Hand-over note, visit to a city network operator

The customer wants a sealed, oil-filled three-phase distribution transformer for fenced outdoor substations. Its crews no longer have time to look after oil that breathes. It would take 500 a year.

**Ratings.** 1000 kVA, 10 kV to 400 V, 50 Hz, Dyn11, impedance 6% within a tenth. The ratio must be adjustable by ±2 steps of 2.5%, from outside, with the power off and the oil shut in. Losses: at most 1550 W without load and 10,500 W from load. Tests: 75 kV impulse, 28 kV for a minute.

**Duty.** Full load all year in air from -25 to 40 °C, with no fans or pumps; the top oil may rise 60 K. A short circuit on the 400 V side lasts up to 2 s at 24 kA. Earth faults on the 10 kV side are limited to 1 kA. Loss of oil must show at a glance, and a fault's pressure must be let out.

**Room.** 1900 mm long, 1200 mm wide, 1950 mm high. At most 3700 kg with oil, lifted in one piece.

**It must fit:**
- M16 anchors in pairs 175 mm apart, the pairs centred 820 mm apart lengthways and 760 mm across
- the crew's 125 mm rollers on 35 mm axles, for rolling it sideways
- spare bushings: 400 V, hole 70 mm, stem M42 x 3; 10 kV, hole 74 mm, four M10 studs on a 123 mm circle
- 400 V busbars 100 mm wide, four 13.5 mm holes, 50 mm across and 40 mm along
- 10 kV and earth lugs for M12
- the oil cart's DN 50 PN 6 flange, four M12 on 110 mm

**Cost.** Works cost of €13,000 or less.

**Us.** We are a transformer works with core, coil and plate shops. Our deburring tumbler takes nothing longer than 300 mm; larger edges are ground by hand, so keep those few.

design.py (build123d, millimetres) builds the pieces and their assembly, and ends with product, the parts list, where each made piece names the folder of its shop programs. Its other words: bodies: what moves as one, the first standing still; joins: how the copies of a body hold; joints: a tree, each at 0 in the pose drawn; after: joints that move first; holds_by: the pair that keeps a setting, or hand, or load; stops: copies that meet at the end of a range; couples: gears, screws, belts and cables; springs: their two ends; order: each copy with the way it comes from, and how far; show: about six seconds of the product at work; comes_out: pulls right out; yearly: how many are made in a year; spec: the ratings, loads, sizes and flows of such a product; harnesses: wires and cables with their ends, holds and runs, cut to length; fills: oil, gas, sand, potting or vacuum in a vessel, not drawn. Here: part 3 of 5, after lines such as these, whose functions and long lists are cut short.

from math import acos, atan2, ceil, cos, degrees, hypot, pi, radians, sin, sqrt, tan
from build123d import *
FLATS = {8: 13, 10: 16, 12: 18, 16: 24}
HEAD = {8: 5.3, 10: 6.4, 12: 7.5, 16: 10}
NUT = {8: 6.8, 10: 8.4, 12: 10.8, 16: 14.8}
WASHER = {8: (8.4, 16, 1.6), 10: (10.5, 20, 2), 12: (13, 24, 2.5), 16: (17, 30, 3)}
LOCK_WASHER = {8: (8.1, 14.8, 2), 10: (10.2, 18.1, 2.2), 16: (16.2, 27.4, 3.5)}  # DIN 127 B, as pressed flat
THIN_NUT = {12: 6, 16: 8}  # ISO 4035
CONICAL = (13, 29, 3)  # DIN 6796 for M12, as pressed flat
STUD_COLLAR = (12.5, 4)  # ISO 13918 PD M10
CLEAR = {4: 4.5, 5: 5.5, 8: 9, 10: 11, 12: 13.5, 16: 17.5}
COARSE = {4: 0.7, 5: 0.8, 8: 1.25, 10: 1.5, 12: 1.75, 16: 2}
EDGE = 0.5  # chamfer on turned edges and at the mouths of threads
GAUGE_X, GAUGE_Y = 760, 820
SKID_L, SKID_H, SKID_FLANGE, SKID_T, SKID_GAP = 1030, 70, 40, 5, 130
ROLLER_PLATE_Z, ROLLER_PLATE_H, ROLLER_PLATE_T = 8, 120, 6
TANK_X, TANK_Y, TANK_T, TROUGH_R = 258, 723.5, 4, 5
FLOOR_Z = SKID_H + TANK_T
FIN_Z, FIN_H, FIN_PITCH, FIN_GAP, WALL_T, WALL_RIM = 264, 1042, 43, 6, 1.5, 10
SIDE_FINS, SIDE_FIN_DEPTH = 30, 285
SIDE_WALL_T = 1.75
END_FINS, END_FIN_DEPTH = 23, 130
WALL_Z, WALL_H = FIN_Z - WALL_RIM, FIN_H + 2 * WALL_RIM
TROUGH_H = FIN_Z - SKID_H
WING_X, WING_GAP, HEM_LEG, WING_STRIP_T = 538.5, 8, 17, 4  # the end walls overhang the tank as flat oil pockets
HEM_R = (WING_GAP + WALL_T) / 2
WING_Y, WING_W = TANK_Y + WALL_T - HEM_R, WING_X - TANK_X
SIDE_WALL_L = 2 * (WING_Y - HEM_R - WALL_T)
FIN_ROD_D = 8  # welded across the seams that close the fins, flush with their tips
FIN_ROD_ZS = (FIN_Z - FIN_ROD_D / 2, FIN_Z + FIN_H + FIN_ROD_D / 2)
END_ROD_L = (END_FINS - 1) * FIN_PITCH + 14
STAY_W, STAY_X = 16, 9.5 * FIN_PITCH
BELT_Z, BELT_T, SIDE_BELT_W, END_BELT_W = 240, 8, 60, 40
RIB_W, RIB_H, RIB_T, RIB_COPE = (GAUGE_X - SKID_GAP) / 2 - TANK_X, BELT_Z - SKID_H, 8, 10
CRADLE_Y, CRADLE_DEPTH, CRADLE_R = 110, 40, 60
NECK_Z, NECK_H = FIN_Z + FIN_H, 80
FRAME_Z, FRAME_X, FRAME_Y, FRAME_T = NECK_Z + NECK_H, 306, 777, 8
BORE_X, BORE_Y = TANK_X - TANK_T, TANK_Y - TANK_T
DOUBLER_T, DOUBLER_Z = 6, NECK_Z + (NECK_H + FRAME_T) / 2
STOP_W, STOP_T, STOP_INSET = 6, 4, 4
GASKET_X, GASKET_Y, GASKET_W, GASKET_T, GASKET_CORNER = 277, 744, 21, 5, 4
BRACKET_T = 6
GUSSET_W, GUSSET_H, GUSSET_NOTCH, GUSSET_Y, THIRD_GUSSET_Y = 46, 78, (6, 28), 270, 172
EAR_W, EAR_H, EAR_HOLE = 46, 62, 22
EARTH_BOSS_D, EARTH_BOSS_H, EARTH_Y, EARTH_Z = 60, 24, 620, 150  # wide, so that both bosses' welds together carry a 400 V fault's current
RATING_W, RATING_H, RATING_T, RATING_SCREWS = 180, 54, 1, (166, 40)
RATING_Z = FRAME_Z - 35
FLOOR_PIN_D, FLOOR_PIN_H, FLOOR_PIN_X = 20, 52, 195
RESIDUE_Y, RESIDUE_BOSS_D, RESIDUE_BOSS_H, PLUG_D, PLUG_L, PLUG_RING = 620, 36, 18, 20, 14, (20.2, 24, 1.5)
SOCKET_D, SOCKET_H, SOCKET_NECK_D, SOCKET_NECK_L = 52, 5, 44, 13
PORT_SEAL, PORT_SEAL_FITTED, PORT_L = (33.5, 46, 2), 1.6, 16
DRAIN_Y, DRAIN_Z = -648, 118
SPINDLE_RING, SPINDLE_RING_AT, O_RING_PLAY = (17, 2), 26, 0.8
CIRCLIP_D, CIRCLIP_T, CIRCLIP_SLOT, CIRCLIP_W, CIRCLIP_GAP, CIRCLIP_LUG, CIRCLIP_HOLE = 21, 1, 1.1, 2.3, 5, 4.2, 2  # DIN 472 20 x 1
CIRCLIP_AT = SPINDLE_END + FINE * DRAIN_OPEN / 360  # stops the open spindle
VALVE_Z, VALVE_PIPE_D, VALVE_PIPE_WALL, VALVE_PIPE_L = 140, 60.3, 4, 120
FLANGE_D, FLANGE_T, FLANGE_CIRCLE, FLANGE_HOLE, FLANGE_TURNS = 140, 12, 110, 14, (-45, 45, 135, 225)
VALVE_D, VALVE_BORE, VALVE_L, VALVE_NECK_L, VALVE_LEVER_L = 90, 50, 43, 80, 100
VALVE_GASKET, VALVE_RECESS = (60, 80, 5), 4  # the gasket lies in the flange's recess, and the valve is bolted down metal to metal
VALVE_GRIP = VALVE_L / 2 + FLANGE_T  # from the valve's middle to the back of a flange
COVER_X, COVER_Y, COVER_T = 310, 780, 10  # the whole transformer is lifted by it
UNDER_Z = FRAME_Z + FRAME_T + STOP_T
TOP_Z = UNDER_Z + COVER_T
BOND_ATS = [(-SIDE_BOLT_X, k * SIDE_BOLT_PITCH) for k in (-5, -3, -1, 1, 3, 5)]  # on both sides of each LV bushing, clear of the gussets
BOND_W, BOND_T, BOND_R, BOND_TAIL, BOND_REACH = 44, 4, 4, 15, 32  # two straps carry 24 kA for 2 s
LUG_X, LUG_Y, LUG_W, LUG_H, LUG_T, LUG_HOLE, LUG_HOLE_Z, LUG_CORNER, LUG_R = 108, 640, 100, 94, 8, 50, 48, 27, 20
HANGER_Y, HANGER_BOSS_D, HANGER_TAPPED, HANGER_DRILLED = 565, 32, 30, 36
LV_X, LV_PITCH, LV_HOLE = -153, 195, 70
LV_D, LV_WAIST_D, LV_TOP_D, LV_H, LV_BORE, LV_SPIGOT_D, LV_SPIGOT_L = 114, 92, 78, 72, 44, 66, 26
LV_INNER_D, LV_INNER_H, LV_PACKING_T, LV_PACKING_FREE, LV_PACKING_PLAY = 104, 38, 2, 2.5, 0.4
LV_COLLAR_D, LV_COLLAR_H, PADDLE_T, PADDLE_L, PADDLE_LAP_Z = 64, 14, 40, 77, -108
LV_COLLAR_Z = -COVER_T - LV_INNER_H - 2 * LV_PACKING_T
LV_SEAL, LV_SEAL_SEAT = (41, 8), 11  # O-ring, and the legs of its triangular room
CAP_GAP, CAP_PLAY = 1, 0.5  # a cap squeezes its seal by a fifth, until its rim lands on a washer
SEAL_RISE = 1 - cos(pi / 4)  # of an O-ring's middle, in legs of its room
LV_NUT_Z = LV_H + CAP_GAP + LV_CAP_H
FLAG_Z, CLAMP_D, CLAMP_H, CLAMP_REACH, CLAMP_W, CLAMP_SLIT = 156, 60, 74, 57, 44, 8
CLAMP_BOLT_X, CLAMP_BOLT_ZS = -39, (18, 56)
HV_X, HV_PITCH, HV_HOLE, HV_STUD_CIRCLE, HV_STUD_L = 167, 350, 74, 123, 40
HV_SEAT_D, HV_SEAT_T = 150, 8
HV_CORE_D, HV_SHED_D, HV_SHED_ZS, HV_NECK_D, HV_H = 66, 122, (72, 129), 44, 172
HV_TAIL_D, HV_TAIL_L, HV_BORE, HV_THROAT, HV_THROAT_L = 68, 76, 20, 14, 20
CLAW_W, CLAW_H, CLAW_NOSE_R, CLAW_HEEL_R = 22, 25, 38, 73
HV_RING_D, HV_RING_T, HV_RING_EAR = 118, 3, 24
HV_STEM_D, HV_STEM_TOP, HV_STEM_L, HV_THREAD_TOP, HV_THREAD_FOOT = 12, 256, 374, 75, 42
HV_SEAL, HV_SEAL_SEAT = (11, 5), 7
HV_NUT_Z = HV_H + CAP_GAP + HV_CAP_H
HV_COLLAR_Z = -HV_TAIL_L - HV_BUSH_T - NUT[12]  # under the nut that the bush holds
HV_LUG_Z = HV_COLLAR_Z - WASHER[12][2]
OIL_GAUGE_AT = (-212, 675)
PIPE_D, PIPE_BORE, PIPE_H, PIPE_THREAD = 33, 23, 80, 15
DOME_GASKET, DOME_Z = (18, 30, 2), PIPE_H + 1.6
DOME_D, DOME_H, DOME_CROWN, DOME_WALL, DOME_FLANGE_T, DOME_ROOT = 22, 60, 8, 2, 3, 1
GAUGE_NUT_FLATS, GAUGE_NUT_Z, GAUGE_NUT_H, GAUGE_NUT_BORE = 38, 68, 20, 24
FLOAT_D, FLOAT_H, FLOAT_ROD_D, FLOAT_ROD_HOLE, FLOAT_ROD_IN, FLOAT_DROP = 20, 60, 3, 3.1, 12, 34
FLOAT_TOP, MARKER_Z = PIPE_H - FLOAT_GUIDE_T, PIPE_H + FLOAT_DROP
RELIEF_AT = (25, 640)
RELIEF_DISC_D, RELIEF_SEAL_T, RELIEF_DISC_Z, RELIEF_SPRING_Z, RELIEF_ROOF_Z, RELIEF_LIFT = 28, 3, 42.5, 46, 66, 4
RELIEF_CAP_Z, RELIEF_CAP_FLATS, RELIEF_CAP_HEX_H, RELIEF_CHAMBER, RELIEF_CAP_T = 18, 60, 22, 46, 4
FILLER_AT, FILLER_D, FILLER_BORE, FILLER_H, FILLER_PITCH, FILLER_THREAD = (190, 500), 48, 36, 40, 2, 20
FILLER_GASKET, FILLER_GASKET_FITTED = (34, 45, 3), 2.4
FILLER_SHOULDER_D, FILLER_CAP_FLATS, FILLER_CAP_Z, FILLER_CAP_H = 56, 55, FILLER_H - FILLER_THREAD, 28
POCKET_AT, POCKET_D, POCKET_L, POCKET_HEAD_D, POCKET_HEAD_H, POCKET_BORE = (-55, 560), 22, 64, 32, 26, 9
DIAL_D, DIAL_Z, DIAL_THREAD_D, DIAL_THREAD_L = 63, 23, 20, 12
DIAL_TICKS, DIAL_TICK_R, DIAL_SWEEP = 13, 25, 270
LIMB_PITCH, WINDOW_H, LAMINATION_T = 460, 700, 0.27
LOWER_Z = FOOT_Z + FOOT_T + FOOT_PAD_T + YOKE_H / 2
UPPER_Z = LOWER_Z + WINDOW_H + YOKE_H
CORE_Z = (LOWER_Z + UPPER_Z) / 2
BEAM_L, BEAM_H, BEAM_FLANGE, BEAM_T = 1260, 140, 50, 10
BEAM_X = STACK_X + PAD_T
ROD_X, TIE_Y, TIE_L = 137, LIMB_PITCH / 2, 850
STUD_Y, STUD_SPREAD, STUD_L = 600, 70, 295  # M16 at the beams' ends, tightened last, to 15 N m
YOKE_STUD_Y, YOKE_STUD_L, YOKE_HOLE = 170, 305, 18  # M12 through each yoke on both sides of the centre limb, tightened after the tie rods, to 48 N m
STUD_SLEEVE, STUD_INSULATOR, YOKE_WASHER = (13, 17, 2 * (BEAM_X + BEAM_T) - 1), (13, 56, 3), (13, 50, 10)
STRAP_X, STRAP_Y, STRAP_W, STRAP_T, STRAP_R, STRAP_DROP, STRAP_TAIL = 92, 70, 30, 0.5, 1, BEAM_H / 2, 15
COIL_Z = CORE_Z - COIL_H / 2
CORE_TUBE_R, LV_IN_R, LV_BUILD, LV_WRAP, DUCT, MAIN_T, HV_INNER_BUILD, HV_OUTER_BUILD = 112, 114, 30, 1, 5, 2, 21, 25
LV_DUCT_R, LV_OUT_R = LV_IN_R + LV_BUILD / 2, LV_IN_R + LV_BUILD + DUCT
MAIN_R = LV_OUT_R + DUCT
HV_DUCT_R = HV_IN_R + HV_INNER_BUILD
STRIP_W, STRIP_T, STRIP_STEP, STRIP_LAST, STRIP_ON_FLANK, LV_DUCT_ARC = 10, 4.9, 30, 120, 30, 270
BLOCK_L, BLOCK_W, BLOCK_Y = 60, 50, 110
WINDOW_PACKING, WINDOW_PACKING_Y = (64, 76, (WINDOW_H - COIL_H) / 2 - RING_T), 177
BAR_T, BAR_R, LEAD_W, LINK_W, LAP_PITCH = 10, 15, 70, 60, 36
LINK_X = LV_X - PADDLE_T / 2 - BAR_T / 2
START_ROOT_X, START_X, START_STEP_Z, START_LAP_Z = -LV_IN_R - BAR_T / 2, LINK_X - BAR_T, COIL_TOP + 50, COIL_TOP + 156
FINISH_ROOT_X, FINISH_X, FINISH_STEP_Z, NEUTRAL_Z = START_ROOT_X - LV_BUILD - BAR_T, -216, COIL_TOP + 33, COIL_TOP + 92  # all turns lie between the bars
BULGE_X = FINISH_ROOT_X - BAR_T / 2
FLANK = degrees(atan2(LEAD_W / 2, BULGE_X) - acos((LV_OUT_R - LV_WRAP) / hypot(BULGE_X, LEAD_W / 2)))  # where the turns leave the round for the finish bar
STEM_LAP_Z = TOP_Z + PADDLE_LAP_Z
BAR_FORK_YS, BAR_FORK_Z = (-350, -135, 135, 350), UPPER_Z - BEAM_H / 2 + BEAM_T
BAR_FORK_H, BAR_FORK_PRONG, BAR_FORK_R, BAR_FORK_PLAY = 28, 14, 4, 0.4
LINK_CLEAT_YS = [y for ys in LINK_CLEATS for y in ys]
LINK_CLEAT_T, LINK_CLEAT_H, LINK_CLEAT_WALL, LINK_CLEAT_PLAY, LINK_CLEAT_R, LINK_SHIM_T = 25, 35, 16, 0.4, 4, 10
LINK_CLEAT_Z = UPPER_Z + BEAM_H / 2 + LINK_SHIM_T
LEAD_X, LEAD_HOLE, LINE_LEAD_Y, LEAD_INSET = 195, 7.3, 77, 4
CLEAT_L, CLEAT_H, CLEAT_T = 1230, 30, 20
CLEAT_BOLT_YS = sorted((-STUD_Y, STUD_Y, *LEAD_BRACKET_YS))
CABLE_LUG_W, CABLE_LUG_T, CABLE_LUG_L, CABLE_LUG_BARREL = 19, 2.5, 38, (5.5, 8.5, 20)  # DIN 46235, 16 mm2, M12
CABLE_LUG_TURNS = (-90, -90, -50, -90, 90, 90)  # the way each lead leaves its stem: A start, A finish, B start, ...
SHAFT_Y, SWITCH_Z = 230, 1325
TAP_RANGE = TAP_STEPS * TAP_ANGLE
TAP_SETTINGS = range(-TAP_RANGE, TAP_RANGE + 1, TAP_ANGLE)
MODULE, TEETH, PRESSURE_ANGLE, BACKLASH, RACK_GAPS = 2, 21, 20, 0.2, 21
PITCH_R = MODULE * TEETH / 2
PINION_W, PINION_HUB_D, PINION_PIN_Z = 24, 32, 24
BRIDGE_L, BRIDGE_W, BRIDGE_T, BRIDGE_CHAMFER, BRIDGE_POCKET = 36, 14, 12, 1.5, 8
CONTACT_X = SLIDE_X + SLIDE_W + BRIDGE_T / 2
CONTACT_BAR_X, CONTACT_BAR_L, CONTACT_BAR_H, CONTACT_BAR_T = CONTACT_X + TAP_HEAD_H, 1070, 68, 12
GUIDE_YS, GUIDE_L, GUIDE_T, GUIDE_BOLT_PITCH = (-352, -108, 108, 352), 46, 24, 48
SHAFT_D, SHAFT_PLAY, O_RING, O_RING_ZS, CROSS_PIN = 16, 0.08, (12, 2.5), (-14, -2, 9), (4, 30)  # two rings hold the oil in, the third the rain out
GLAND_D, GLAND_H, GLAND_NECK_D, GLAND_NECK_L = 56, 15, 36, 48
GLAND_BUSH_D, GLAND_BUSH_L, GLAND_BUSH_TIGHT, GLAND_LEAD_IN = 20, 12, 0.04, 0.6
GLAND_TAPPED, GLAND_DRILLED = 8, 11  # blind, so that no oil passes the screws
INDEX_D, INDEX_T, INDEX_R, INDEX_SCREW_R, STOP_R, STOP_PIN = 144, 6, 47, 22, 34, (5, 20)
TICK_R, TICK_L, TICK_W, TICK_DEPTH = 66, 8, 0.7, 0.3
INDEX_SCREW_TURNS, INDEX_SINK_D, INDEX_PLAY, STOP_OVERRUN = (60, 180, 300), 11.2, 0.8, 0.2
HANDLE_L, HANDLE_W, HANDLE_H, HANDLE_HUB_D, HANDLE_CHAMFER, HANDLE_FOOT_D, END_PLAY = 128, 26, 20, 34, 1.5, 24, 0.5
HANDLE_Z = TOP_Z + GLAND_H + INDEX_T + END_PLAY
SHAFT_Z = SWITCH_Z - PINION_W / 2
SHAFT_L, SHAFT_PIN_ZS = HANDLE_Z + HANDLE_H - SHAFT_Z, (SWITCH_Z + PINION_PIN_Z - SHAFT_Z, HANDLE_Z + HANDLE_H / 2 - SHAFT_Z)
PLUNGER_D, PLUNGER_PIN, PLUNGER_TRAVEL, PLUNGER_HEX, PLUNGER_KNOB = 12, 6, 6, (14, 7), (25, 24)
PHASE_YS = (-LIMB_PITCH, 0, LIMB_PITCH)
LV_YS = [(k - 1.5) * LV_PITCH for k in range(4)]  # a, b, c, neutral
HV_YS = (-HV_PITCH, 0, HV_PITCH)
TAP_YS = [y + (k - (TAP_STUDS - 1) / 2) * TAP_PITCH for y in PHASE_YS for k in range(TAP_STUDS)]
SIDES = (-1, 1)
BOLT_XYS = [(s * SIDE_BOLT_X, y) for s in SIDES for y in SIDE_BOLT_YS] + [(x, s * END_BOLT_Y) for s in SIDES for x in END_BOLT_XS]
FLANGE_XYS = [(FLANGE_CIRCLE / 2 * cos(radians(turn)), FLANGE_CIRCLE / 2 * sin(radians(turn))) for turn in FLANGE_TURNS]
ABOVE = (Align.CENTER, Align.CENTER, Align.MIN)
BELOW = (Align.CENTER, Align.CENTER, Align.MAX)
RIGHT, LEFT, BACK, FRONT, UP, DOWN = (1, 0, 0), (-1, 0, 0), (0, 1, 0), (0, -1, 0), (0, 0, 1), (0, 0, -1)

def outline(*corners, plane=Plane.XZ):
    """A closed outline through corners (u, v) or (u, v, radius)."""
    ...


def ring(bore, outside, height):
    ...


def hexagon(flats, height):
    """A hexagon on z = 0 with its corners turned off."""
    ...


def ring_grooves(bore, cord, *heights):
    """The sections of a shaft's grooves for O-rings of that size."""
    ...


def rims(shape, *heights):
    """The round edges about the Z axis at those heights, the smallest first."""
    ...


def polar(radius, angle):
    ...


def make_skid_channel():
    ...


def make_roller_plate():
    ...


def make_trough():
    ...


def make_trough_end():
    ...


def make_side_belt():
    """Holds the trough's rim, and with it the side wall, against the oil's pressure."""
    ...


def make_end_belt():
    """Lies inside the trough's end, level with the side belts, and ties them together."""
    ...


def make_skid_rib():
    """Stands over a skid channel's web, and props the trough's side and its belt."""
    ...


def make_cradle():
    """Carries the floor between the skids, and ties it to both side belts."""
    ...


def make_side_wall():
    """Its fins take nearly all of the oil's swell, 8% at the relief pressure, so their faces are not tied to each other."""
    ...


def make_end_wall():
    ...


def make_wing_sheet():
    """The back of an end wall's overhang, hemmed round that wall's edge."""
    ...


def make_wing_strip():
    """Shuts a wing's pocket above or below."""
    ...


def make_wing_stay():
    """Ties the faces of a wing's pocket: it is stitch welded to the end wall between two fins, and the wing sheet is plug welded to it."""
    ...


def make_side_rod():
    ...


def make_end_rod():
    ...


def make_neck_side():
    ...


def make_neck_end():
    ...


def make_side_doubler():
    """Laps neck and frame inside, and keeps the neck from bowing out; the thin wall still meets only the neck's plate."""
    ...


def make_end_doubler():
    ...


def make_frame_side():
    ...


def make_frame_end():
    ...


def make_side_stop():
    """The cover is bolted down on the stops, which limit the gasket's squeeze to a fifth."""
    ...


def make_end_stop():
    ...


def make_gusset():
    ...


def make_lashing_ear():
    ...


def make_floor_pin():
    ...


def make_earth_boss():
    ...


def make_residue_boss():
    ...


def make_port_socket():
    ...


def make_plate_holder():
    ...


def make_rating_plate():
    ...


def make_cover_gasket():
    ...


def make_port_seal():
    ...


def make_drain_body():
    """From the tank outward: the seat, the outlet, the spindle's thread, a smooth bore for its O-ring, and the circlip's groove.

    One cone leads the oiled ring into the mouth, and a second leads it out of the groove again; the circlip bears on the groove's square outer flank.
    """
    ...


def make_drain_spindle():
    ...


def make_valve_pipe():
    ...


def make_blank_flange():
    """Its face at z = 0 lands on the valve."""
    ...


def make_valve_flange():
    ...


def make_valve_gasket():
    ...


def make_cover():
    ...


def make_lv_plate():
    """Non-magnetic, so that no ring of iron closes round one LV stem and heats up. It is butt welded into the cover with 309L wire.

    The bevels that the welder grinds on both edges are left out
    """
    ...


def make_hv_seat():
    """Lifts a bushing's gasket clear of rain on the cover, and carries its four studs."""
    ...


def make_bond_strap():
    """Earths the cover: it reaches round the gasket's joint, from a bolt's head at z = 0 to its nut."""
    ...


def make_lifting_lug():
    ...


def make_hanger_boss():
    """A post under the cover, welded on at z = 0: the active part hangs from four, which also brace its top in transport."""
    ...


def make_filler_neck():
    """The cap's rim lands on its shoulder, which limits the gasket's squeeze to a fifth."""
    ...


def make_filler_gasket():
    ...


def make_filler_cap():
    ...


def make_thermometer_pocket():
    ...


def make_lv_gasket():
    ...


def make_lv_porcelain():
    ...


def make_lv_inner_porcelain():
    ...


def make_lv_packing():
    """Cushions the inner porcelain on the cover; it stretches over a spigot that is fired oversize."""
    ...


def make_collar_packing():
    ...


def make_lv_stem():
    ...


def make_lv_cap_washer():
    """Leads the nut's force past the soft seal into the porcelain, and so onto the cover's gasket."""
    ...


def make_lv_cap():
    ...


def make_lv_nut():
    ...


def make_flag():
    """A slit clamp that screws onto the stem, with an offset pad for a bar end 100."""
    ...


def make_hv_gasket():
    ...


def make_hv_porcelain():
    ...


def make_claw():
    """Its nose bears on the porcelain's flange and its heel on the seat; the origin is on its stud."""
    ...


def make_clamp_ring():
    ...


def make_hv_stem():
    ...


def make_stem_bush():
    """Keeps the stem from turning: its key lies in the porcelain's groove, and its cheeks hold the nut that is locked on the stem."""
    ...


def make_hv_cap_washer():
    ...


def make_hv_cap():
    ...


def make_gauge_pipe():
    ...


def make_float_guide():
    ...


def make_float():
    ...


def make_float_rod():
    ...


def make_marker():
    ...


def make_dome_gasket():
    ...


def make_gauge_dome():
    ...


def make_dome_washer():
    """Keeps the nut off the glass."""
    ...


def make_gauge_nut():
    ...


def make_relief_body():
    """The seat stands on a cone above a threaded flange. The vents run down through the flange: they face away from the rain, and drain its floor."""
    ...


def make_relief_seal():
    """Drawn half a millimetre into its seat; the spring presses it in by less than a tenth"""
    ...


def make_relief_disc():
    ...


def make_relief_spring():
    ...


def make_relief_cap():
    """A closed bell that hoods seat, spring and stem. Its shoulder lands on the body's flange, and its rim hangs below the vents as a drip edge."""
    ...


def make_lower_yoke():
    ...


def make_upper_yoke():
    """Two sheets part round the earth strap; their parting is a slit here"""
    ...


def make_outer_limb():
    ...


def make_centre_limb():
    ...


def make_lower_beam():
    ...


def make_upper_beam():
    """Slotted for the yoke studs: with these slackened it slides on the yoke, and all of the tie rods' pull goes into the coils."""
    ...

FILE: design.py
def pinion_outline():
    """Involute teeth, the first on +x."""
    base, root, tip = PITCH_R * cos(radians(PRESSURE_ANGLE)), PITCH_R - 1.25 * MODULE, PITCH_R + MODULE

    def involute(radius):
        return tan(acos(base / radius)) - acos(base / radius)

    radii = [base + (tip - base) * k / 4 for k in range(5)]
    flank = [(r, degrees((pi * MODULE - BACKLASH) / (4 * PITCH_R) + involute(PITCH_R) - involute(r))) for r in radii]
    step, foot = 360 / TEETH, flank[0][1]
    with BuildSketch() as sketch:
        with BuildLine():
            for at in (k * step for k in range(TEETH)):
                rising, falling = ([polar(r, at + side * half) for r, half in flank] for side in SIDES)
                Line(polar(root, at - foot), rising[0])
                Spline(*rising)
                ThreePointArc(rising[-1], polar(tip, at), falling[-1])
                Spline(*falling)
                Line(falling[0], polar(root, at + foot))
                ThreePointArc(polar(root, at + foot), polar(root, at + step / 2), polar(root, at + step - foot))
        make_face()
    return sketch.sketch


def make_pinion():
    with BuildPart() as pinion:
        extrude(pinion_outline(), PINION_W / 2, both=True)
        Cylinder(PINION_HUB_D / 2, TOP_Z - GLAND_NECK_L - END_PLAY - SWITCH_Z, align=ABOVE)
        Hole(SHAFT_D / 2)
        with Locations(Plane.XZ), Locations((0, PINION_PIN_Z)):
            Hole(CROSS_PIN[0] / 2)
    return pinion.part


def make_switch_shaft():
    with BuildPart() as shaft:
        Cylinder((SHAFT_D - SHAFT_PLAY) / 2, SHAFT_L, align=ABOVE)
        chamfer(shaft.edges().filter_by(GeomType.CIRCLE), 1)
        revolve(ring_grooves(*O_RING, *[TOP_Z + z - SHAFT_Z for z in O_RING_ZS]), Axis.Z, mode=Mode.SUBTRACT)
        with Locations(Plane.XZ), Locations(*[(0, z) for z in SHAFT_PIN_ZS]):
            Hole(CROSS_PIN[0] / 2)
    return shaft.part


def make_shaft_gland():
    with BuildPart() as gland:
        Cylinder(GLAND_D / 2, GLAND_H, align=ABOVE)
        Cylinder(GLAND_NECK_D / 2, GLAND_NECK_L, align=BELOW)
        with Locations((0, 0, GLAND_H)):
            Hole(GLAND_BUSH_D / 2, GLAND_BUSH_L)
            with Locations(*[polar(INDEX_SCREW_R, turn) for turn in INDEX_SCREW_TURNS]):
                CounterBoreHole((5 - COARSE[5]) / 2, 2.5, GLAND_TAPPED, GLAND_DRILLED)  # tapped M5
        with Locations((0, 0, GLAND_H - GLAND_BUSH_L)):
            CounterSinkHole(SHAFT_D / 2, SHAFT_D / 2 + GLAND_LEAD_IN, counter_sink_angle=40)  # leads the O-rings in
    return gland.part


def make_gland_bush():
    """Lines the gland's weather end, so that the shaft meets no steel that can rust."""
    with BuildPart() as bush:
        Cylinder((GLAND_BUSH_D + GLAND_BUSH_TIGHT) / 2, GLAND_BUSH_L, align=BELOW)
        chamfer(rims(bush, -GLAND_BUSH_L), EDGE)
        CounterSinkHole(SHAFT_D / 2, SHAFT_D / 2 + GLAND_LEAD_IN, counter_sink_angle=40)
    return bush.part


def make_index_plate():
    """A hole for the plunger and a tick at each setting, and a slot that ends the handle's swing."""
    swing = TAP_RANGE - degrees((INDEX_PLAY / 2 - STOP_OVERRUN) / STOP_R)
    with BuildPart() as part:
        with BuildSketch():
            Circle(INDEX_D / 2)
            Circle(SHAFT_D / 2 + 0.5, mode=Mode.SUBTRACT)
            with Locations(*[polar(INDEX_R, turn) for turn in TAP_SETTINGS]):
                Circle((PLUNGER_PIN + INDEX_PLAY) / 2, mode=Mode.SUBTRACT)
            with BuildLine(mode=Mode.PRIVATE):
                track = CenterArc((0, 0), STOP_R, -swing, 2 * swing)
            SlotArc(track, STOP_PIN[0] + INDEX_PLAY, mode=Mode.SUBTRACT)
        extrude(amount=INDEX_T)
        with Locations(*[(*polar(INDEX_SCREW_R, turn), INDEX_T) for turn in INDEX_SCREW_TURNS]):
            CounterSinkHole(CLEAR[5] / 2, INDEX_SINK_D / 2, counter_sink_angle=90)
        with Locations(*[Rot(0, 0, turn) * Pos(TICK_R, 0, INDEX_T) for turn in TAP_SETTINGS]):
            Box(TICK_L, TICK_W, TICK_DEPTH, align=BELOW, mode=Mode.SUBTRACT)
    return part.part


def make_tap_handle():
    """Its pointed end shows the setting."""
    tip, half = HANDLE_L / 2, HANDLE_W / 2
    with BuildPart() as handle:
        with BuildSketch() as face:
            with BuildLine():
                Polyline((half - tip, -half), (tip - half, -half), (tip, 0), (tip - half, half), (half - tip, half))
                ThreePointArc((half - tip, half), (-tip, 0), (half - tip, -half))
            make_face()
            fillet(face.vertices().sort_by(Axis.X)[-3:], 3)
            Circle(HANDLE_HUB_D / 2)
            fillet(face.vertices().sort_by_distance((0, 0, 0))[:4], 10)
        extrude(amount=HANDLE_H)
        chamfer(handle.edges().group_by(Axis.Z)[-1], HANDLE_CHAMFER)
        Cylinder(HANDLE_FOOT_D / 2, END_PLAY, align=BELOW)  # runs on the index plate
        Hole(SHAFT_D / 2)
        with Locations((INDEX_R, 0)):
            Hole(PLUNGER_D / 2)  # tapped M12 x 1.5
        with Locations((STOP_R, 0)):
            Hole(STOP_PIN[0] / 2)
        with Locations(Plane.XZ), Locations((0, HANDLE_H / 2)):
            Hole(CROSS_PIN[0] / 2)
    return handle.part


# Bought parts

def make_rod(size, length):
    with BuildPart() as rod:
        Cylinder(size / 2, length, align=BELOW)
        chamfer(rod.edges().sort_by(Axis.Z)[0], 0.6)
    return rod.part


def make_bolt(size, length):
    with BuildPart() as bolt:
        add(hexagon(FLATS[size], HEAD[size]))
        add(make_rod(size, length))
    return bolt.part


def make_ring_stud():
    """With the collar that its weld leaves."""
    with BuildPart() as stud:
        add(make_rod(10, HV_STUD_L))
        Cylinder(STUD_COLLAR[0] / 2, STUD_COLLAR[1], align=BELOW)
    return stud.part


def make_nut(size, height):
    with BuildPart() as nut:
        add(hexagon(FLATS[size], height))
        Hole(size / 2)
    return nut.part


def make_washer(size):
    return ring(*WASHER[size])


def make_lock_washer(size):
    bore, outside, thickness = LOCK_WASHER[size]
    with BuildPart() as washer:
        add(ring(bore, outside, thickness))
        Box(outside, 0.5, thickness, align=(Align.MIN, Align.CENTER, Align.MIN), mode=Mode.SUBTRACT)
    return washer.part


def make_conical_washer():
    return ring(*CONICAL)


def make_cable_lug():
    bore, outside, length = CABLE_LUG_BARREL
    with BuildPart() as lug:
        with BuildSketch():
            Circle(CABLE_LUG_W / 2)
            Rectangle(CABLE_LUG_L - length + 2, CABLE_LUG_W, align=(Align.MIN, Align.CENTER))
            Circle(6.5, mode=Mode.SUBTRACT)
        extrude(amount=CABLE_LUG_T)
        with Locations(Plane((CABLE_LUG_L, 0, outside / 2 + 0.2), z_dir=RIGHT)):
            Cylinder(outside / 2, length, align=BELOW)
            Hole(bore / 2, length - 3)
    return lug.part


def make_plate_screw():
    with BuildPart() as screw:
        revolve(outline((0, -6), (2, -6), (2, 0), (4, 0), (4, 3.1, 2), (0, 3.1)), Axis.Z)
        with Locations((0, 0, 3.1)), PolarLocations(0, 2, 0, 180):
            Box(4.4, 1, 2, align=BELOW, mode=Mode.SUBTRACT)
    return screw.part


def make_index_screw():
    with BuildPart() as screw:
        revolve(outline((0, -12), (2.5, -12), (2.5, -3.1), (5.6, 0), (0, 0)), Axis.Z)
        with BuildSketch():
            RegularPolygon(1.5, 6, major_radius=False)
        extrude(amount=-2, mode=Mode.SUBTRACT)
    return screw.part


def make_residue_plug():
    with BuildPart() as plug:
        add(make_rod(PLUG_D, PLUG_L))
        Cylinder(12.5, 4, align=ABOVE)
        with BuildSketch(Plane.XY.offset(4)):
            RegularPolygon(5, 6, major_radius=False)
        extrude(amount=-7.5, mode=Mode.SUBTRACT)
    return plug.part


def make_plug_ring():
    return ring(*PLUG_RING)


def make_o_ring(bore, cord):
    with BuildPart() as part:
        Torus((bore + cord) / 2, cord / 2)
    return part.part


def make_circlip():
    """As sprung into its groove; it thins toward the lugs."""
    outer = CIRCLIP_D / 2
    eyes = [polar(outer - CIRCLIP_LUG / 2 - 0.1, 270 + s * 34) for s in SIDES]
    with BuildPart() as circlip:
        with BuildSketch():
            Circle(outer)
            with Locations((0, -0.2 * CIRCLIP_W)):
                Circle(outer - 0.8 * CIRCLIP_W, mode=Mode.SUBTRACT)
            Rectangle(CIRCLIP_GAP + CIRCLIP_LUG, CIRCLIP_D, align=(Align.CENTER, Align.MAX), mode=Mode.SUBTRACT)
            with Locations(*eyes):
                Circle(CIRCLIP_LUG / 2)
                Circle(CIRCLIP_HOLE / 2, mode=Mode.SUBTRACT)
        extrude(amount=CIRCLIP_T)
    return circlip.part


def make_spring_pin(diameter, length):
    """As closed in its hole; free, it is some 0.4 larger."""
    with BuildPart() as pin:
        Cylinder(diameter / 2, length, align=BELOW)
        chamfer(pin.edges().filter_by(GeomType.CIRCLE), 0.4)
        Hole(diameter / 2 - 0.8)
        Box(0.5, diameter, length, align=(Align.CENTER, Align.MAX, Align.MAX), mode=Mode.SUBTRACT)
    return pin.part


def make_plunger_body():
    with BuildPart() as body:
        add(make_rod(PLUNGER_D, HANDLE_H))
        add(hexagon(*PLUNGER_HEX))
        Hole(PLUNGER_PIN / 2 + 0.03)
    return body.part


def make_plunger_knob():
    pin, tip, low = PLUNGER_PIN / 2, -HANDLE_H - PLUNGER_TRAVEL, PLUNGER_HEX[1] + 0.3
    rim, top = PLUNGER_KNOB[0] / 2, low + PLUNGER_KNOB[1]
    with BuildPart() as knob:
        revolve(outline((0, tip), (pin, tip, 0.5), (pin, low), (8, low), (8, low + 9, 6), (rim, low + 14, 2), (rim, top, 8), (0, top)), Axis.Z)
    return knob.part


def make_valve_body():
    """With four lugs, tapped M12 from both sides; the neck lies along X."""
    with BuildPart() as body:
        with BuildSketch():
            Circle(VALVE_D / 2)
            for turn in FLANGE_TURNS[:2]:
                SlotCenterToCenter(FLANGE_CIRCLE, 26, rotation=turn)
        extrude(amount=VALVE_L / 2, both=True)
        revolve(outline((0, 0), (0, 14), (VALVE_NECK_L - 8, 14), (VALVE_NECK_L - 8, 21), (VALVE_NECK_L, 21), (VALVE_NECK_L, 0)), Axis.X)
        Hole(VALVE_BORE / 2)
        with Locations(*FLANGE_XYS):
            Hole(6)
        with Locations(Plane.YZ.offset(VALVE_NECK_L)):
            Hole(5.03, VALVE_NECK_L + VALVE_BORE / 2 + 12)
    return body.part


def make_valve_disc():
    """With its spindle and lever; it stands shut."""
    with BuildPart() as disc:
        Sphere(VALVE_BORE / 2 - 0.05)
        Box(VALVE_BORE, VALVE_BORE, 6, mode=Mode.INTERSECT)
        with Locations(Plane.YZ.offset(VALVE_NECK_L + 1)):
            Cylinder(5, VALVE_NECK_L + VALVE_BORE / 2 + 12, align=BELOW)
        with BuildSketch(Plane.YZ.offset(VALVE_NECK_L + 0.3)):
            Circle(16)
            RectangleRounded(VALVE_LEVER_L, 20, 8, align=(Align.MIN, Align.CENTER))
        extrude(amount=12)
    return disc.part


def make_thermometer():
    with BuildPart() as thermometer:
        add(hexagon(27, 10))
        Cylinder(DIAL_THREAD_D / 2, DIAL_THREAD_L, align=BELOW)
        Cylinder(4, 80, align=BELOW)
        revolve(outline((0, 10), (DIAL_D / 2, 10, 3), (DIAL_D / 2, DIAL_Z + 1, 1), (DIAL_D / 2 - 3, DIAL_Z + 1), (DIAL_D / 2 - 3, DIAL_Z), (0, DIAL_Z)), Axis.Z)
        with Locations((0, 0, DIAL_Z)):
            with PolarLocations(DIAL_TICK_R, DIAL_TICKS, 90 - DIAL_SWEEP / 2, DIAL_SWEEP, endpoint=True):
                Box(TICK_L / 2, TICK_W, TICK_DEPTH, align=BELOW, mode=Mode.SUBTRACT)
            Cylinder(2.5, 0.8, align=ABOVE)
        extrude(outline((6, -1.2), (6, 1.2), (-DIAL_TICK_R, 0.3), (-DIAL_TICK_R, -0.3), plane=Plane.XY.offset(DIAL_Z)), 0.5, dir=UP)  # needle
    return thermometer.part


# Places

def seat(x, y, z, up=UP, along=None):
    """A piece's origin at x, y, z, its Z axis toward up and its X axis along."""
    return Plane((x, y, z), x_dir=along or (BACK if up[0] else RIGHT), z_dir=up).location


def raised(places, *heights):
    return [place * Pos(0, 0, height) for height in heights for place in places]


def on_washers(places, size):
    return raised(places, WASHER[size][2])


def on_lock_washers(places, size):
    return raised(places, LOCK_WASHER[size][2])


def behind(places, grip):
    """The far faces of what bolts at these places go through."""
    return [place * Pos(0, 0, -grip) * Rot(180, 0, 0) for place in places]


def fin_rods(walls, length, reach):
    """Under and over the fins' tips."""
    return [wall * seat(-length / 2, reach - FIN_ROD_D / 2, z, RIGHT, toward) for wall in walls for z, toward in zip(FIN_ROD_ZS, (UP, DOWN))]


def strip_row(radius):
    """The strips of one duct: evenly on the round, and outside the LV coil on the flanks and the crest of its bulge too."""
    middle = radius + STRIP_T / 2
    row = [Rot(0, 0, turn) * Pos(middle, 0, 0) for turn in range(-STRIP_LAST, STRIP_LAST + 1, STRIP_STEP)]
    if radius >= LV_OUT_R:
        row += [*[Rot(0, 0, s * FLANK) * Pos(middle, s * STRIP_ON_FLANK, 0) for s in SIDES], Pos(BULGE_X - LV_WRAP + LV_OUT_R - middle, 0, 0)]
    return row


LONG_SIDES = [Rot(0, 0, 90), Rot(0, 0, -90)]  # LV side, HV side; +y points outward
ENDS = [Rot(0, 0, 180), Rot(0, 0, 0)]  # near, far
WINGS = [Pos(0, 0, WALL_Z + WALL_H / 2) * Rot(*turn) * Pos(WING_X, WING_Y, 0) for turn in ((0, 0, 180), (180, 0, 0), (0, 180, 0), (0, 0, 0))]
GUSSETS = [(-1, -GUSSET_Y), (-1, THIRD_GUSSET_Y), (-1, GUSSET_Y), (1, -GUSSET_Y), (1, GUSSET_Y)]
RIB_YS = [(s * GAUGE_Y + t * (SKID_GAP + RIB_T)) / 2 for s in SIDES for t in SIDES]
FLOOR_PINS = [Pos(s * FLOOR_PIN_X, t * GAUGE_Y / 2, FLOOR_Z) for t in SIDES for s in SIDES]
LUG_XYS = [(s * LUG_X, t * LUG_Y) for t in SIDES for s in SIDES]
EARTHS = [seat(s * TANK_X, EARTH_Y, EARTH_Z, (s, 0, 0)) for s in SIDES]
RATING = seat(TANK_X, 0, RATING_Z, RIGHT)
RESIDUE = seat(0, RESIDUE_Y, SKID_H, DOWN)
PORTS = [seat(-TANK_X, DRAIN_Y, DRAIN_Z, LEFT, FRONT), Pos(*RELIEF_AT, TOP_Z)]
DRAIN, RELIEF = raised(PORTS, SOCKET_H + PORT_SEAL_FITTED)
VALVE_PIPE = seat(TANK_X, 0, VALVE_Z, RIGHT)
VALVE = VALVE_PIPE * Pos(0, 0, VALVE_PIPE_L + VALVE_GRIP)
VALVE_SIDES = [*behind([VALVE], 0), VALVE]  # toward the tank, outward
OIL_GAUGE, FILLER, POCKET, GLAND = (Pos(*at, TOP_Z) for at in (OIL_GAUGE_AT, FILLER_AT, POCKET_AT, (0, SHAFT_Y)))
PLUNGER = Pos(INDEX_R, SHAFT_Y, HANDLE_Z + HANDLE_H)
LVS = [Pos(LV_X, y, TOP_Z) for y in LV_YS]
HVS = [Pos(HV_X, y, TOP_Z + HV_SEAT_T) for y in HV_YS]
CLAWS = [place * Rot(0, 0, turn) * Pos(HV_STUD_CIRCLE / 2, 0, 0) for place in HVS for turn in range(0, 360, 90)]
CABLE_LUGS = [HVS[(k + 1) // 2 % 3] * Pos(0, 0, HV_LUG_Z - CABLE_LUG_T) * Rot(0, 0, turn) * Rot(180 * (k % 2), 0, 0) for k, turn in enumerate(CABLE_LUG_TURNS)]
COILS = [Pos(0, y, COIL_Z) for y in PHASE_YS]
STRIP_ROWS = [strip_row(radius) for radius in (LV_DUCT_R, LV_OUT_R, MAIN_R + MAIN_T, HV_DUCT_R)]
STRIPS = [strip for row in STRIP_ROWS for strip in row]
BLOCKS = [place * Pos(s * (BEAM_X + BLOCK_L / 2), t * BLOCK_Y, 0) for place in COILS for s in SIDES for t in SIDES]
WINDOW_PACKINGS = [Pos(0, s * y, COIL_Z) for s in SIDES for y in (WINDOW_PACKING_Y, LIMB_PITCH - WINDOW_PACKING_Y)]
LINKS = [seat(LINK_X - BAR_T / 2, (coil + stem) / 2, START_LAP_Z, RIGHT) for coil, stem in zip(PHASE_YS, LV_YS)]
FLEXIBLES = [Pos(LINK_X, y, STEM_LAP_Z) for y in LV_YS]

TAPS = [seat(CONTACT_BAR_X, y, SWITCH_Z, RIGHT) for y in TAP_YS]
BRIDGES = [seat(CONTACT_X - BRIDGE_T, y, SWITCH_Z, RIGHT) for y in PHASE_YS]

# Faces under bolt heads and nuts
COVER_HEADS = [Pos(*at, TOP_Z) for at in BOLT_XYS if at not in BOND_ATS]
COVER_NUTS = behind(COVER_HEADS, TOP_Z - FRAME_Z)
BOND_HEADS = [Pos(*at, TOP_Z + BOND_T) for at in BOND_ATS]
BOND_NUTS = behind(BOND_HEADS, TOP_Z - FRAME_Z + 2 * BOND_T)
VALVE_HEADS = [side * Pos(x, y, VALVE_GRIP) for side in VALVE_SIDES for x, y in FLANGE_XYS]
FLAG_HEADS = [place * seat(CLAMP_BOLT_X, -CLAMP_W / 2, FLAG_Z + z, FRONT, UP) for place in LVS for z in CLAMP_BOLT_ZS]
FLAG_NUTS = behind(FLAG_HEADS, CLAMP_W)
LUG_NUTS = behind(raised(HVS, HV_LUG_Z), 2 * CABLE_LUG_T)
RING_NUTS = raised(CLAWS, CLAW_H + HV_RING_T)
STUD_YZS = [(s * STUD_Y, z + t * STUD_SPREAD / 2) for z in (LOWER_Z, UPPER_Z) for s in SIDES for t in SIDES]
STUD_NUTS = [seat(s * (BEAM_X + BEAM_T), y, z, (s, 0, 0)) for s in SIDES for y, z in STUD_YZS]
YOKE_STUD_YZS = [(s * YOKE_STUD_Y, z) for z in (LOWER_Z, UPPER_Z) for s in SIDES]
YOKE_INSULATORS = [seat(s * (BEAM_X + BEAM_T), y, z, (s, 0, 0)) for s in SIDES for y, z in YOKE_STUD_YZS]
YOKE_NUTS = raised(YOKE_INSULATORS, STUD_INSULATOR[2])
TIE_XYS = [(s * ROD_X, t * TIE_Y) for s in SIDES for t in SIDES]
TIE_NUTS = [seat(x, y, CORE_Z + s * (UPPER_Z - CORE_Z - BEAM_H / 2 + BEAM_T), (0, 0, s)) for s in SIDES for x, y in TIE_XYS]
FOOT_XYS = [(s * ROD_X, t * GAUGE_Y / 2) for t in SIDES for s in SIDES]
FOOT_HEADS = [Pos(x, y, LOWER_Z - BEAM_H / 2 + BEAM_T) for x, y in FOOT_XYS]
HANGERS = [Pos(s * ROD_X, t * HANGER_Y, 0) for s in SIDES for t in SIDES]
HANGER_TOPS = raised(HANGERS, UPPER_Z + BEAM_H / 2)
HANGER_HEADS = behind(HANGER_TOPS, BEAM_T)
STRAP_HEADS = [Pos(-ROD_X, STRAP_Y, UPPER_Z + BEAM_H / 2 + STRAP_T)]
CLEAT_HEADS = [seat(LEAD_X + CLEAT_T, y, UPPER_Z, RIGHT) for y in CLEAT_BOLT_YS]
FORK_HEADS = [seat(-ROD_X, y, BAR_FORK_Z + BAR_FORK_H, UP, LEFT) for y in BAR_FORK_YS]
LINK_CLEAT_HEADS = [seat(-ROD_X, y, LINK_CLEAT_Z + LINK_CLEAT_H, UP, LEFT) for y in LINK_CLEAT_YS]
LAP_HEADS = [seat(START_X - BAR_T / 2, y + s * LAP_PITCH / 2, START_LAP_Z, LEFT) for y in PHASE_YS for s in SIDES]
RISER_HEADS = [seat(FINISH_X - 1.5 * BAR_T, LV_YS[3], NEUTRAL_Z + s * LAP_PITCH / 2, LEFT) for s in SIDES]
LAP_NUTS, RISER_NUTS = behind(LAP_HEADS, 2 * BAR_T), behind(RISER_HEADS, 2 * BAR_T)
LINK_HEADS = [seat(LINK_X + BAR_T / 2, y + s * LAP_PITCH / 2, START_LAP_Z, RIGHT) for y in LV_YS[:3] for s in SIDES]
LINK_NUTS = behind(LINK_HEADS, 2 * BAR_T)
PADDLE_HEADS = [seat(LINK_X - BAR_T / 2, y, STEM_LAP_Z + s * LAP_PITCH / 2, LEFT) for y in LV_YS for s in SIDES]
PADDLE_NUTS = behind(PADDLE_HEADS, BAR_T + PADDLE_T)
GUIDE_HEADS = [seat(CONTACT_BAR_X - GUIDE_L, y, SWITCH_Z + s * GUIDE_BOLT_PITCH / 2, LEFT) for y in GUIDE_YS for s in SIDES]
GUIDE_NUTS = behind(GUIDE_HEADS, GUIDE_L + CONTACT_BAR_T + BRACKET_T)

if __name__ == "__main__":
    def each(piece, places):
        return [place * piece for place in places]

    nut = {size: make_nut(size, height) for size, height in NUT.items()}
    lock_nut = {size: make_nut(size, height) for size, height in THIN_NUT.items()}
    washer = {size: make_washer(size) for size in WASHER}
    lock_washer = {size: make_lock_washer(size) for size in LOCK_WASHER}
    assembly = Compound(children=[
        *each(make_skid_channel(), [Pos(0, s * GAUGE_Y / 2, SKID_H / 2) * turn * Pos(0, SKID_GAP / 2, 0) for s in SIDES for turn in ENDS]),  # Skid channel
        *each(make_roller_plate(), [seat((t * GAUGE_X + u * SKID_GAP) / 2, s * GAUGE_Y / 2, ROLLER_PLATE_Z, (u, 0, 0), (0, u, 0)) for s in SIDES for t in SIDES for u in SIDES]),  # Roller plate
        Pos(0, 0, SKID_H) * make_trough(),  # Trough-1
        *each(make_trough_end(), [turn * seat(0, BORE_Y, SKID_H + TROUGH_H / 2, BACK) for turn in ENDS]),  # Trough end
        *each(make_side_belt(), [turn * Pos(0, TANK_X + SIDE_BELT_W / 2, BELT_Z) for turn in LONG_SIDES]),  # Side belt
        *each(make_end_belt(), [turn * Pos(0, BORE_Y - END_BELT_W / 2, BELT_Z) for turn in ENDS]),  # End belt
        *each(make_skid_rib(), [seat(s * TANK_X, y, SKID_H, (0, -s, 0), (s, 0, 0)) for s in SIDES for y in RIB_YS]),  # Skid rib
        *each(make_cradle(), [seat(0, s * CRADLE_Y, SKID_H, FRONT) for s in SIDES]),  # Cradle
        *each(make_side_wall(), [turn * Pos(-SIDE_WALL_L / 2, TANK_X, WALL_Z) for turn in LONG_SIDES]),  # Side wall
        *each(make_end_wall(), [turn * Pos(-WING_X, TANK_Y, WALL_Z) for turn in ENDS]),  # End wall
        *each(make_wing_sheet(), WINGS),  # Wing sheet
        *each(make_wing_strip(), raised(WINGS, -WALL_H / 2, WALL_H / 2 - WING_STRIP_T)),  # Wing strip
        *each(make_wing_stay(), [wing * seat(STAY_X - WING_X, -HEM_R, 0, BACK, UP) for wing in WINGS]),  # Wing stay
        *each(make_side_rod(), fin_rods(LONG_SIDES, SIDE_WALL_L, TANK_X + SIDE_FIN_DEPTH + SIDE_WALL_T)),  # Side rod
        *each(make_end_rod(), fin_rods(ENDS, END_ROD_L, TANK_Y + END_FIN_DEPTH + WALL_T)),  # End rod
        *each(make_neck_side(), [turn * seat(0, BORE_X, NECK_Z + NECK_H / 2, BACK) for turn in LONG_SIDES]),  # Neck side
        *each(make_neck_end(), [turn * seat(0, BORE_Y, NECK_Z + NECK_H / 2, BACK) for turn in ENDS]),  # Neck end
        *each(make_side_doubler(), [turn * seat(0, BORE_X, DOUBLER_Z, FRONT) for turn in LONG_SIDES]),  # Side doubler
        *each(make_end_doubler(), [turn * seat(0, BORE_Y, DOUBLER_Z, FRONT) for turn in ENDS]),  # End doubler
        *each(make_frame_side(), [turn * Pos(0, BORE_X, FRAME_Z) for turn in LONG_SIDES]),  # Frame side
        *each(make_frame_end(), [turn * Pos(0, BORE_Y, FRAME_Z) for turn in ENDS]),  # Frame end
        *each(make_side_stop(), [turn * Pos(0, FRAME_X - STOP_INSET, FRAME_Z + FRAME_T) for turn in LONG_SIDES]),  # Side stop
        *each(make_end_stop(), [turn * Pos(0, FRAME_Y - STOP_INSET, FRAME_Z + FRAME_T) for turn in ENDS]),  # End stop
        *each(make_gusset(), [seat(s * TANK_X, y, FRAME_Z - GUSSET_H, (0, -s, 0), (s, 0, 0)) for s, y in GUSSETS]),  # Gusset
        *each(make_lashing_ear(), [turn * seat(s * (TANK_X - BRACKET_T / 2), TANK_Y + EAR_W / 2, FRAME_Z - EAR_H / 2, RIGHT) for turn in ENDS for s in SIDES]),  # Lashing ear
        *each(make_floor_pin(), FLOOR_PINS),  # Floor pin
        *each(make_earth_boss(), EARTHS),  # Earth boss
        *each(washer[12], raised(EARTHS, EARTH_BOSS_H)),  # Earth washer
        *each(make_bolt(12, 25), on_washers(raised(EARTHS, EARTH_BOSS_H), 12)),  # Earth bolt
        RESIDUE * make_residue_boss(),  # Residue boss-1
        RESIDUE * Pos(0, 0, RESIDUE_BOSS_H) * make_plug_ring(),  # Plug ring-1
        RESIDUE * Pos(0, 0, RESIDUE_BOSS_H + PLUG_RING[2]) * make_residue_plug(),  # Residue plug-1
        RATING * make_plate_holder(),  # Plate holder-1
        RATING * Pos(0, 0, BRACKET_T) * make_rating_plate(),  # Rating plate-1
        *each(make_plate_screw(), [RATING * Pos(s * RATING_SCREWS[0] / 2, t * RATING_SCREWS[1] / 2, BRACKET_T + RATING_T) for s in SIDES for t in SIDES]),  # Plate screw
        *each(make_port_socket(), PORTS),  # Port socket
        *each(make_port_seal(), raised(PORTS, SOCKET_H)),  # Port seal
        DRAIN * make_drain_body(),  # Drain body-1
        DRAIN * make_drain_spindle(),  # Drain spindle-1
        DRAIN * Pos(0, 0, SPINDLE_RING_AT) * make_o_ring(*SPINDLE_RING),  # Spindle O ring-1
        DRAIN * Pos(0, 0, CIRCLIP_AT) * make_circlip(),  # Spindle circlip-1
        VALVE_PIPE * make_valve_pipe(),  # Valve pipe-1
        VALVE_SIDES[0] * Pos(0, 0, VALVE_L / 2) * make_valve_flange(),  # Valve flange-1
        *each(make_valve_gasket(), raised(VALVE_SIDES, (VALVE_L + VALVE_RECESS - VALVE_GASKET[2]) / 2)),  # Valve gasket
        VALVE * make_valve_body(),  # Valve body-1
        VALVE * make_valve_disc(),  # Valve disc-1
        VALVE_SIDES[1] * Pos(0, 0, VALVE_L / 2) * make_blank_flange(),  # Blank flange-1
        *each(washer[12], VALVE_HEADS),  # Valve washer
        *each(make_bolt(12, 30), on_washers(VALVE_HEADS, 12)),  # Valve bolt

        Pos(0, 0, UNDER_Z - (STOP_T + GASKET_T) / 2) * make_cover_gasket(),  # Cover gasket-1
        Pos(0, 0, UNDER_Z) * make_cover(),  # Cover-1
        Pos(LV_X, 0, UNDER_Z) * make_lv_plate(),  # LV plate-1
        *each(make_hv_seat(), raised(HVS, -HV_SEAT_T)),  # HV seat
        *each(make_bolt(12, 40), on_washers(COVER_HEADS, 12)),  # Cover bolt
        *each(washer[12], COVER_HEADS + COVER_NUTS),  # Cover washer
        *each(nut[12], on_washers(COVER_NUTS, 12)),  # Cover nut
        *each(make_bond_strap(), [seat(*at, TOP_Z, UP, LEFT) for at in BOND_ATS]),  # Bond strap
        *each(make_bolt(12, 50), on_washers(BOND_HEADS, 12)),  # Bond bolt
        *each(washer[12], BOND_HEADS + BOND_NUTS),  # Bond washer
        *each(nut[12], on_washers(BOND_NUTS, 12)),  # Bond nut
        *each(make_lifting_lug(), [seat(x, y, TOP_Z, RIGHT) for x, y in LUG_XYS]),  # Lifting lug
        *each(make_hanger_boss(), behind(HANGERS, -UNDER_Z)),  # Hanger boss
        FILLER * make_filler_neck(),  # Filler neck-1
        FILLER * Pos(0, 0, FILLER_H + FILLER_GASKET_FITTED - FILLER_GASKET[2]) * make_filler_gasket(),  # Filler gasket-1
        FILLER * Pos(0, 0, FILLER_CAP_Z) * make_filler_cap(),  # Filler cap-1
        POCKET * make_thermometer_pocket(),  # Thermometer pocket-1
        POCKET * Pos(0, 0, POCKET_HEAD_H) * make_thermometer(),  # Thermometer-1

        *each(make_lv_gasket(), LVS),  # LV gasket
        *each(make_lv_porcelain(), LVS),  # LV porcelain
        *each(make_lv_packing(), raised(LVS, -COVER_T - LV_PACKING_T)),  # LV packing
        *each(make_lv_inner_porcelain(), raised(LVS, -COVER_T - LV_PACKING_T)),  # LV inner porcelain
        *each(make_collar_packing(), raised(LVS, LV_COLLAR_Z)),  # Collar packing
        *each(make_lv_stem(), LVS),  # LV stem
        *each(make_o_ring(*LV_SEAL), raised(LVS, LV_H + SEAL_RISE * LV_SEAL_SEAT)),  # LV seal
        *each(make_lv_cap_washer(), raised(LVS, LV_H)),  # LV cap washer
        *each(make_lv_cap(), raised(LVS, LV_H + CAP_GAP)),  # LV cap
        *each(make_lv_nut(), raised(LVS, LV_NUT_Z)),  # LV nut
        *each(make_flag(), raised(LVS, FLAG_Z)),  # Flag
        *each(make_bolt(10, 60), FLAG_HEADS),  # Flag bolt
        *each(washer[10], FLAG_NUTS),  # Flag washer
        *each(nut[10], on_washers(FLAG_NUTS, 10)),  # Flag nut

        *each(make_hv_gasket(), HVS),  # HV gasket
        *each(make_hv_porcelain(), HVS),  # HV porcelain
        *each(make_ring_stud(), behind(CLAWS, 0)),  # Ring stud
        *each(make_claw(), CLAWS),  # Claw
        *each(make_clamp_ring(), raised(HVS, CLAW_H)),  # Clamp ring
        *each(washer[10], RING_NUTS),  # Ring washer
        *each(nut[10], on_washers(RING_NUTS, 10)),  # Ring nut
        *each(make_hv_stem(), raised(HVS, HV_STEM_TOP)),  # HV stem
        *each(make_stem_bush(), raised(HVS, -HV_TAIL_L)),  # Stem bush
        *each(make_o_ring(*HV_SEAL), raised(HVS, HV_H + SEAL_RISE * HV_SEAL_SEAT)),  # HV seal
        *each(make_hv_cap_washer(), raised(HVS, HV_H)),  # HV cap washer
        *each(make_hv_cap(), raised(HVS, HV_H + CAP_GAP)),  # HV cap
        *each(nut[12], raised(HVS, HV_COLLAR_Z, HV_NUT_Z, HV_LUG_Z - 2 * CABLE_LUG_T - CONICAL[2] - NUT[12], HV_NUT_Z + NUT[12] + 2 * WASHER[12][2])),  # Stem nut
        *each(washer[12], raised(HVS, HV_NUT_Z + NUT[12], HV_NUT_Z + NUT[12] + WASHER[12][2])),  # Stem washer
        *each(washer[12], raised(HVS, HV_LUG_Z)),  # Lug washer
        *each(make_conical_washer(), LUG_NUTS),  # Lug conical washer

        OIL_GAUGE * make_gauge_pipe(),  # Gauge pipe-1
        OIL_GAUGE * Pos(0, 0, FLOAT_TOP) * make_float_guide(),  # Float guide-1
        OIL_GAUGE * Pos(0, 0, FLOAT_TOP) * make_float(),  # Float-1
        OIL_GAUGE * Pos(0, 0, FLOAT_TOP - FLOAT_ROD_IN) * make_float_rod(),  # Float rod-1
        OIL_GAUGE * Pos(0, 0, MARKER_Z) * make_marker(),  # Marker-1
        OIL_GAUGE * Pos(0, 0, PIPE_H) * make_dome_gasket(),  # Dome gasket-1
        OIL_GAUGE * Pos(0, 0, DOME_Z) * make_gauge_dome(),  # Gauge dome-1
        OIL_GAUGE * Pos(0, 0, DOME_Z + DOME_FLANGE_T) * make_dome_washer(),  # Dome washer-1
        OIL_GAUGE * Pos(0, 0, GAUGE_NUT_Z) * make_gauge_nut(),  # Gauge nut-1
        RELIEF * make_relief_body(),  # Relief body-1
        RELIEF * Pos(0, 0, RELIEF_DISC_Z - RELIEF_SEAL_T) * make_relief_seal(),  # Relief seal-1
        RELIEF * Pos(0, 0, RELIEF_DISC_Z) * make_relief_disc(),  # Relief disc-1
        RELIEF * Pos(0, 0, RELIEF_SPRING_Z) * make_relief_spring(),  # Relief spring-1
        RELIEF * Pos(0, 0, RELIEF_CAP_Z) * make_relief_cap(),  # Relief cap-1

        seat(0, 0, LOWER_Z, RIGHT, FRONT) * make_lower_yoke(),  # Lower yoke-1
        seat(0, 0, UPPER_Z, RIGHT, BACK) * make_upper_yoke(),  # Upper yoke-1
        *each(make_outer_limb(), [seat(0, s * LIMB_PITCH, CORE_Z, RIGHT, (0, 0, -s)) for s in SIDES]),  # Outer limb
        seat(0, 0, CORE_Z, RIGHT, UP) * make_centre_limb(),  # Centre limb-1
        *each(make_lower_beam(), [turn * Pos(0, BEAM_X, LOWER_Z) for turn in LONG_SIDES]),  # Lower beam
        *each(make_upper_beam(), [turn * Pos(0, BEAM_X, UPPER_Z) for turn in LONG_SIDES]),  # Upper beam
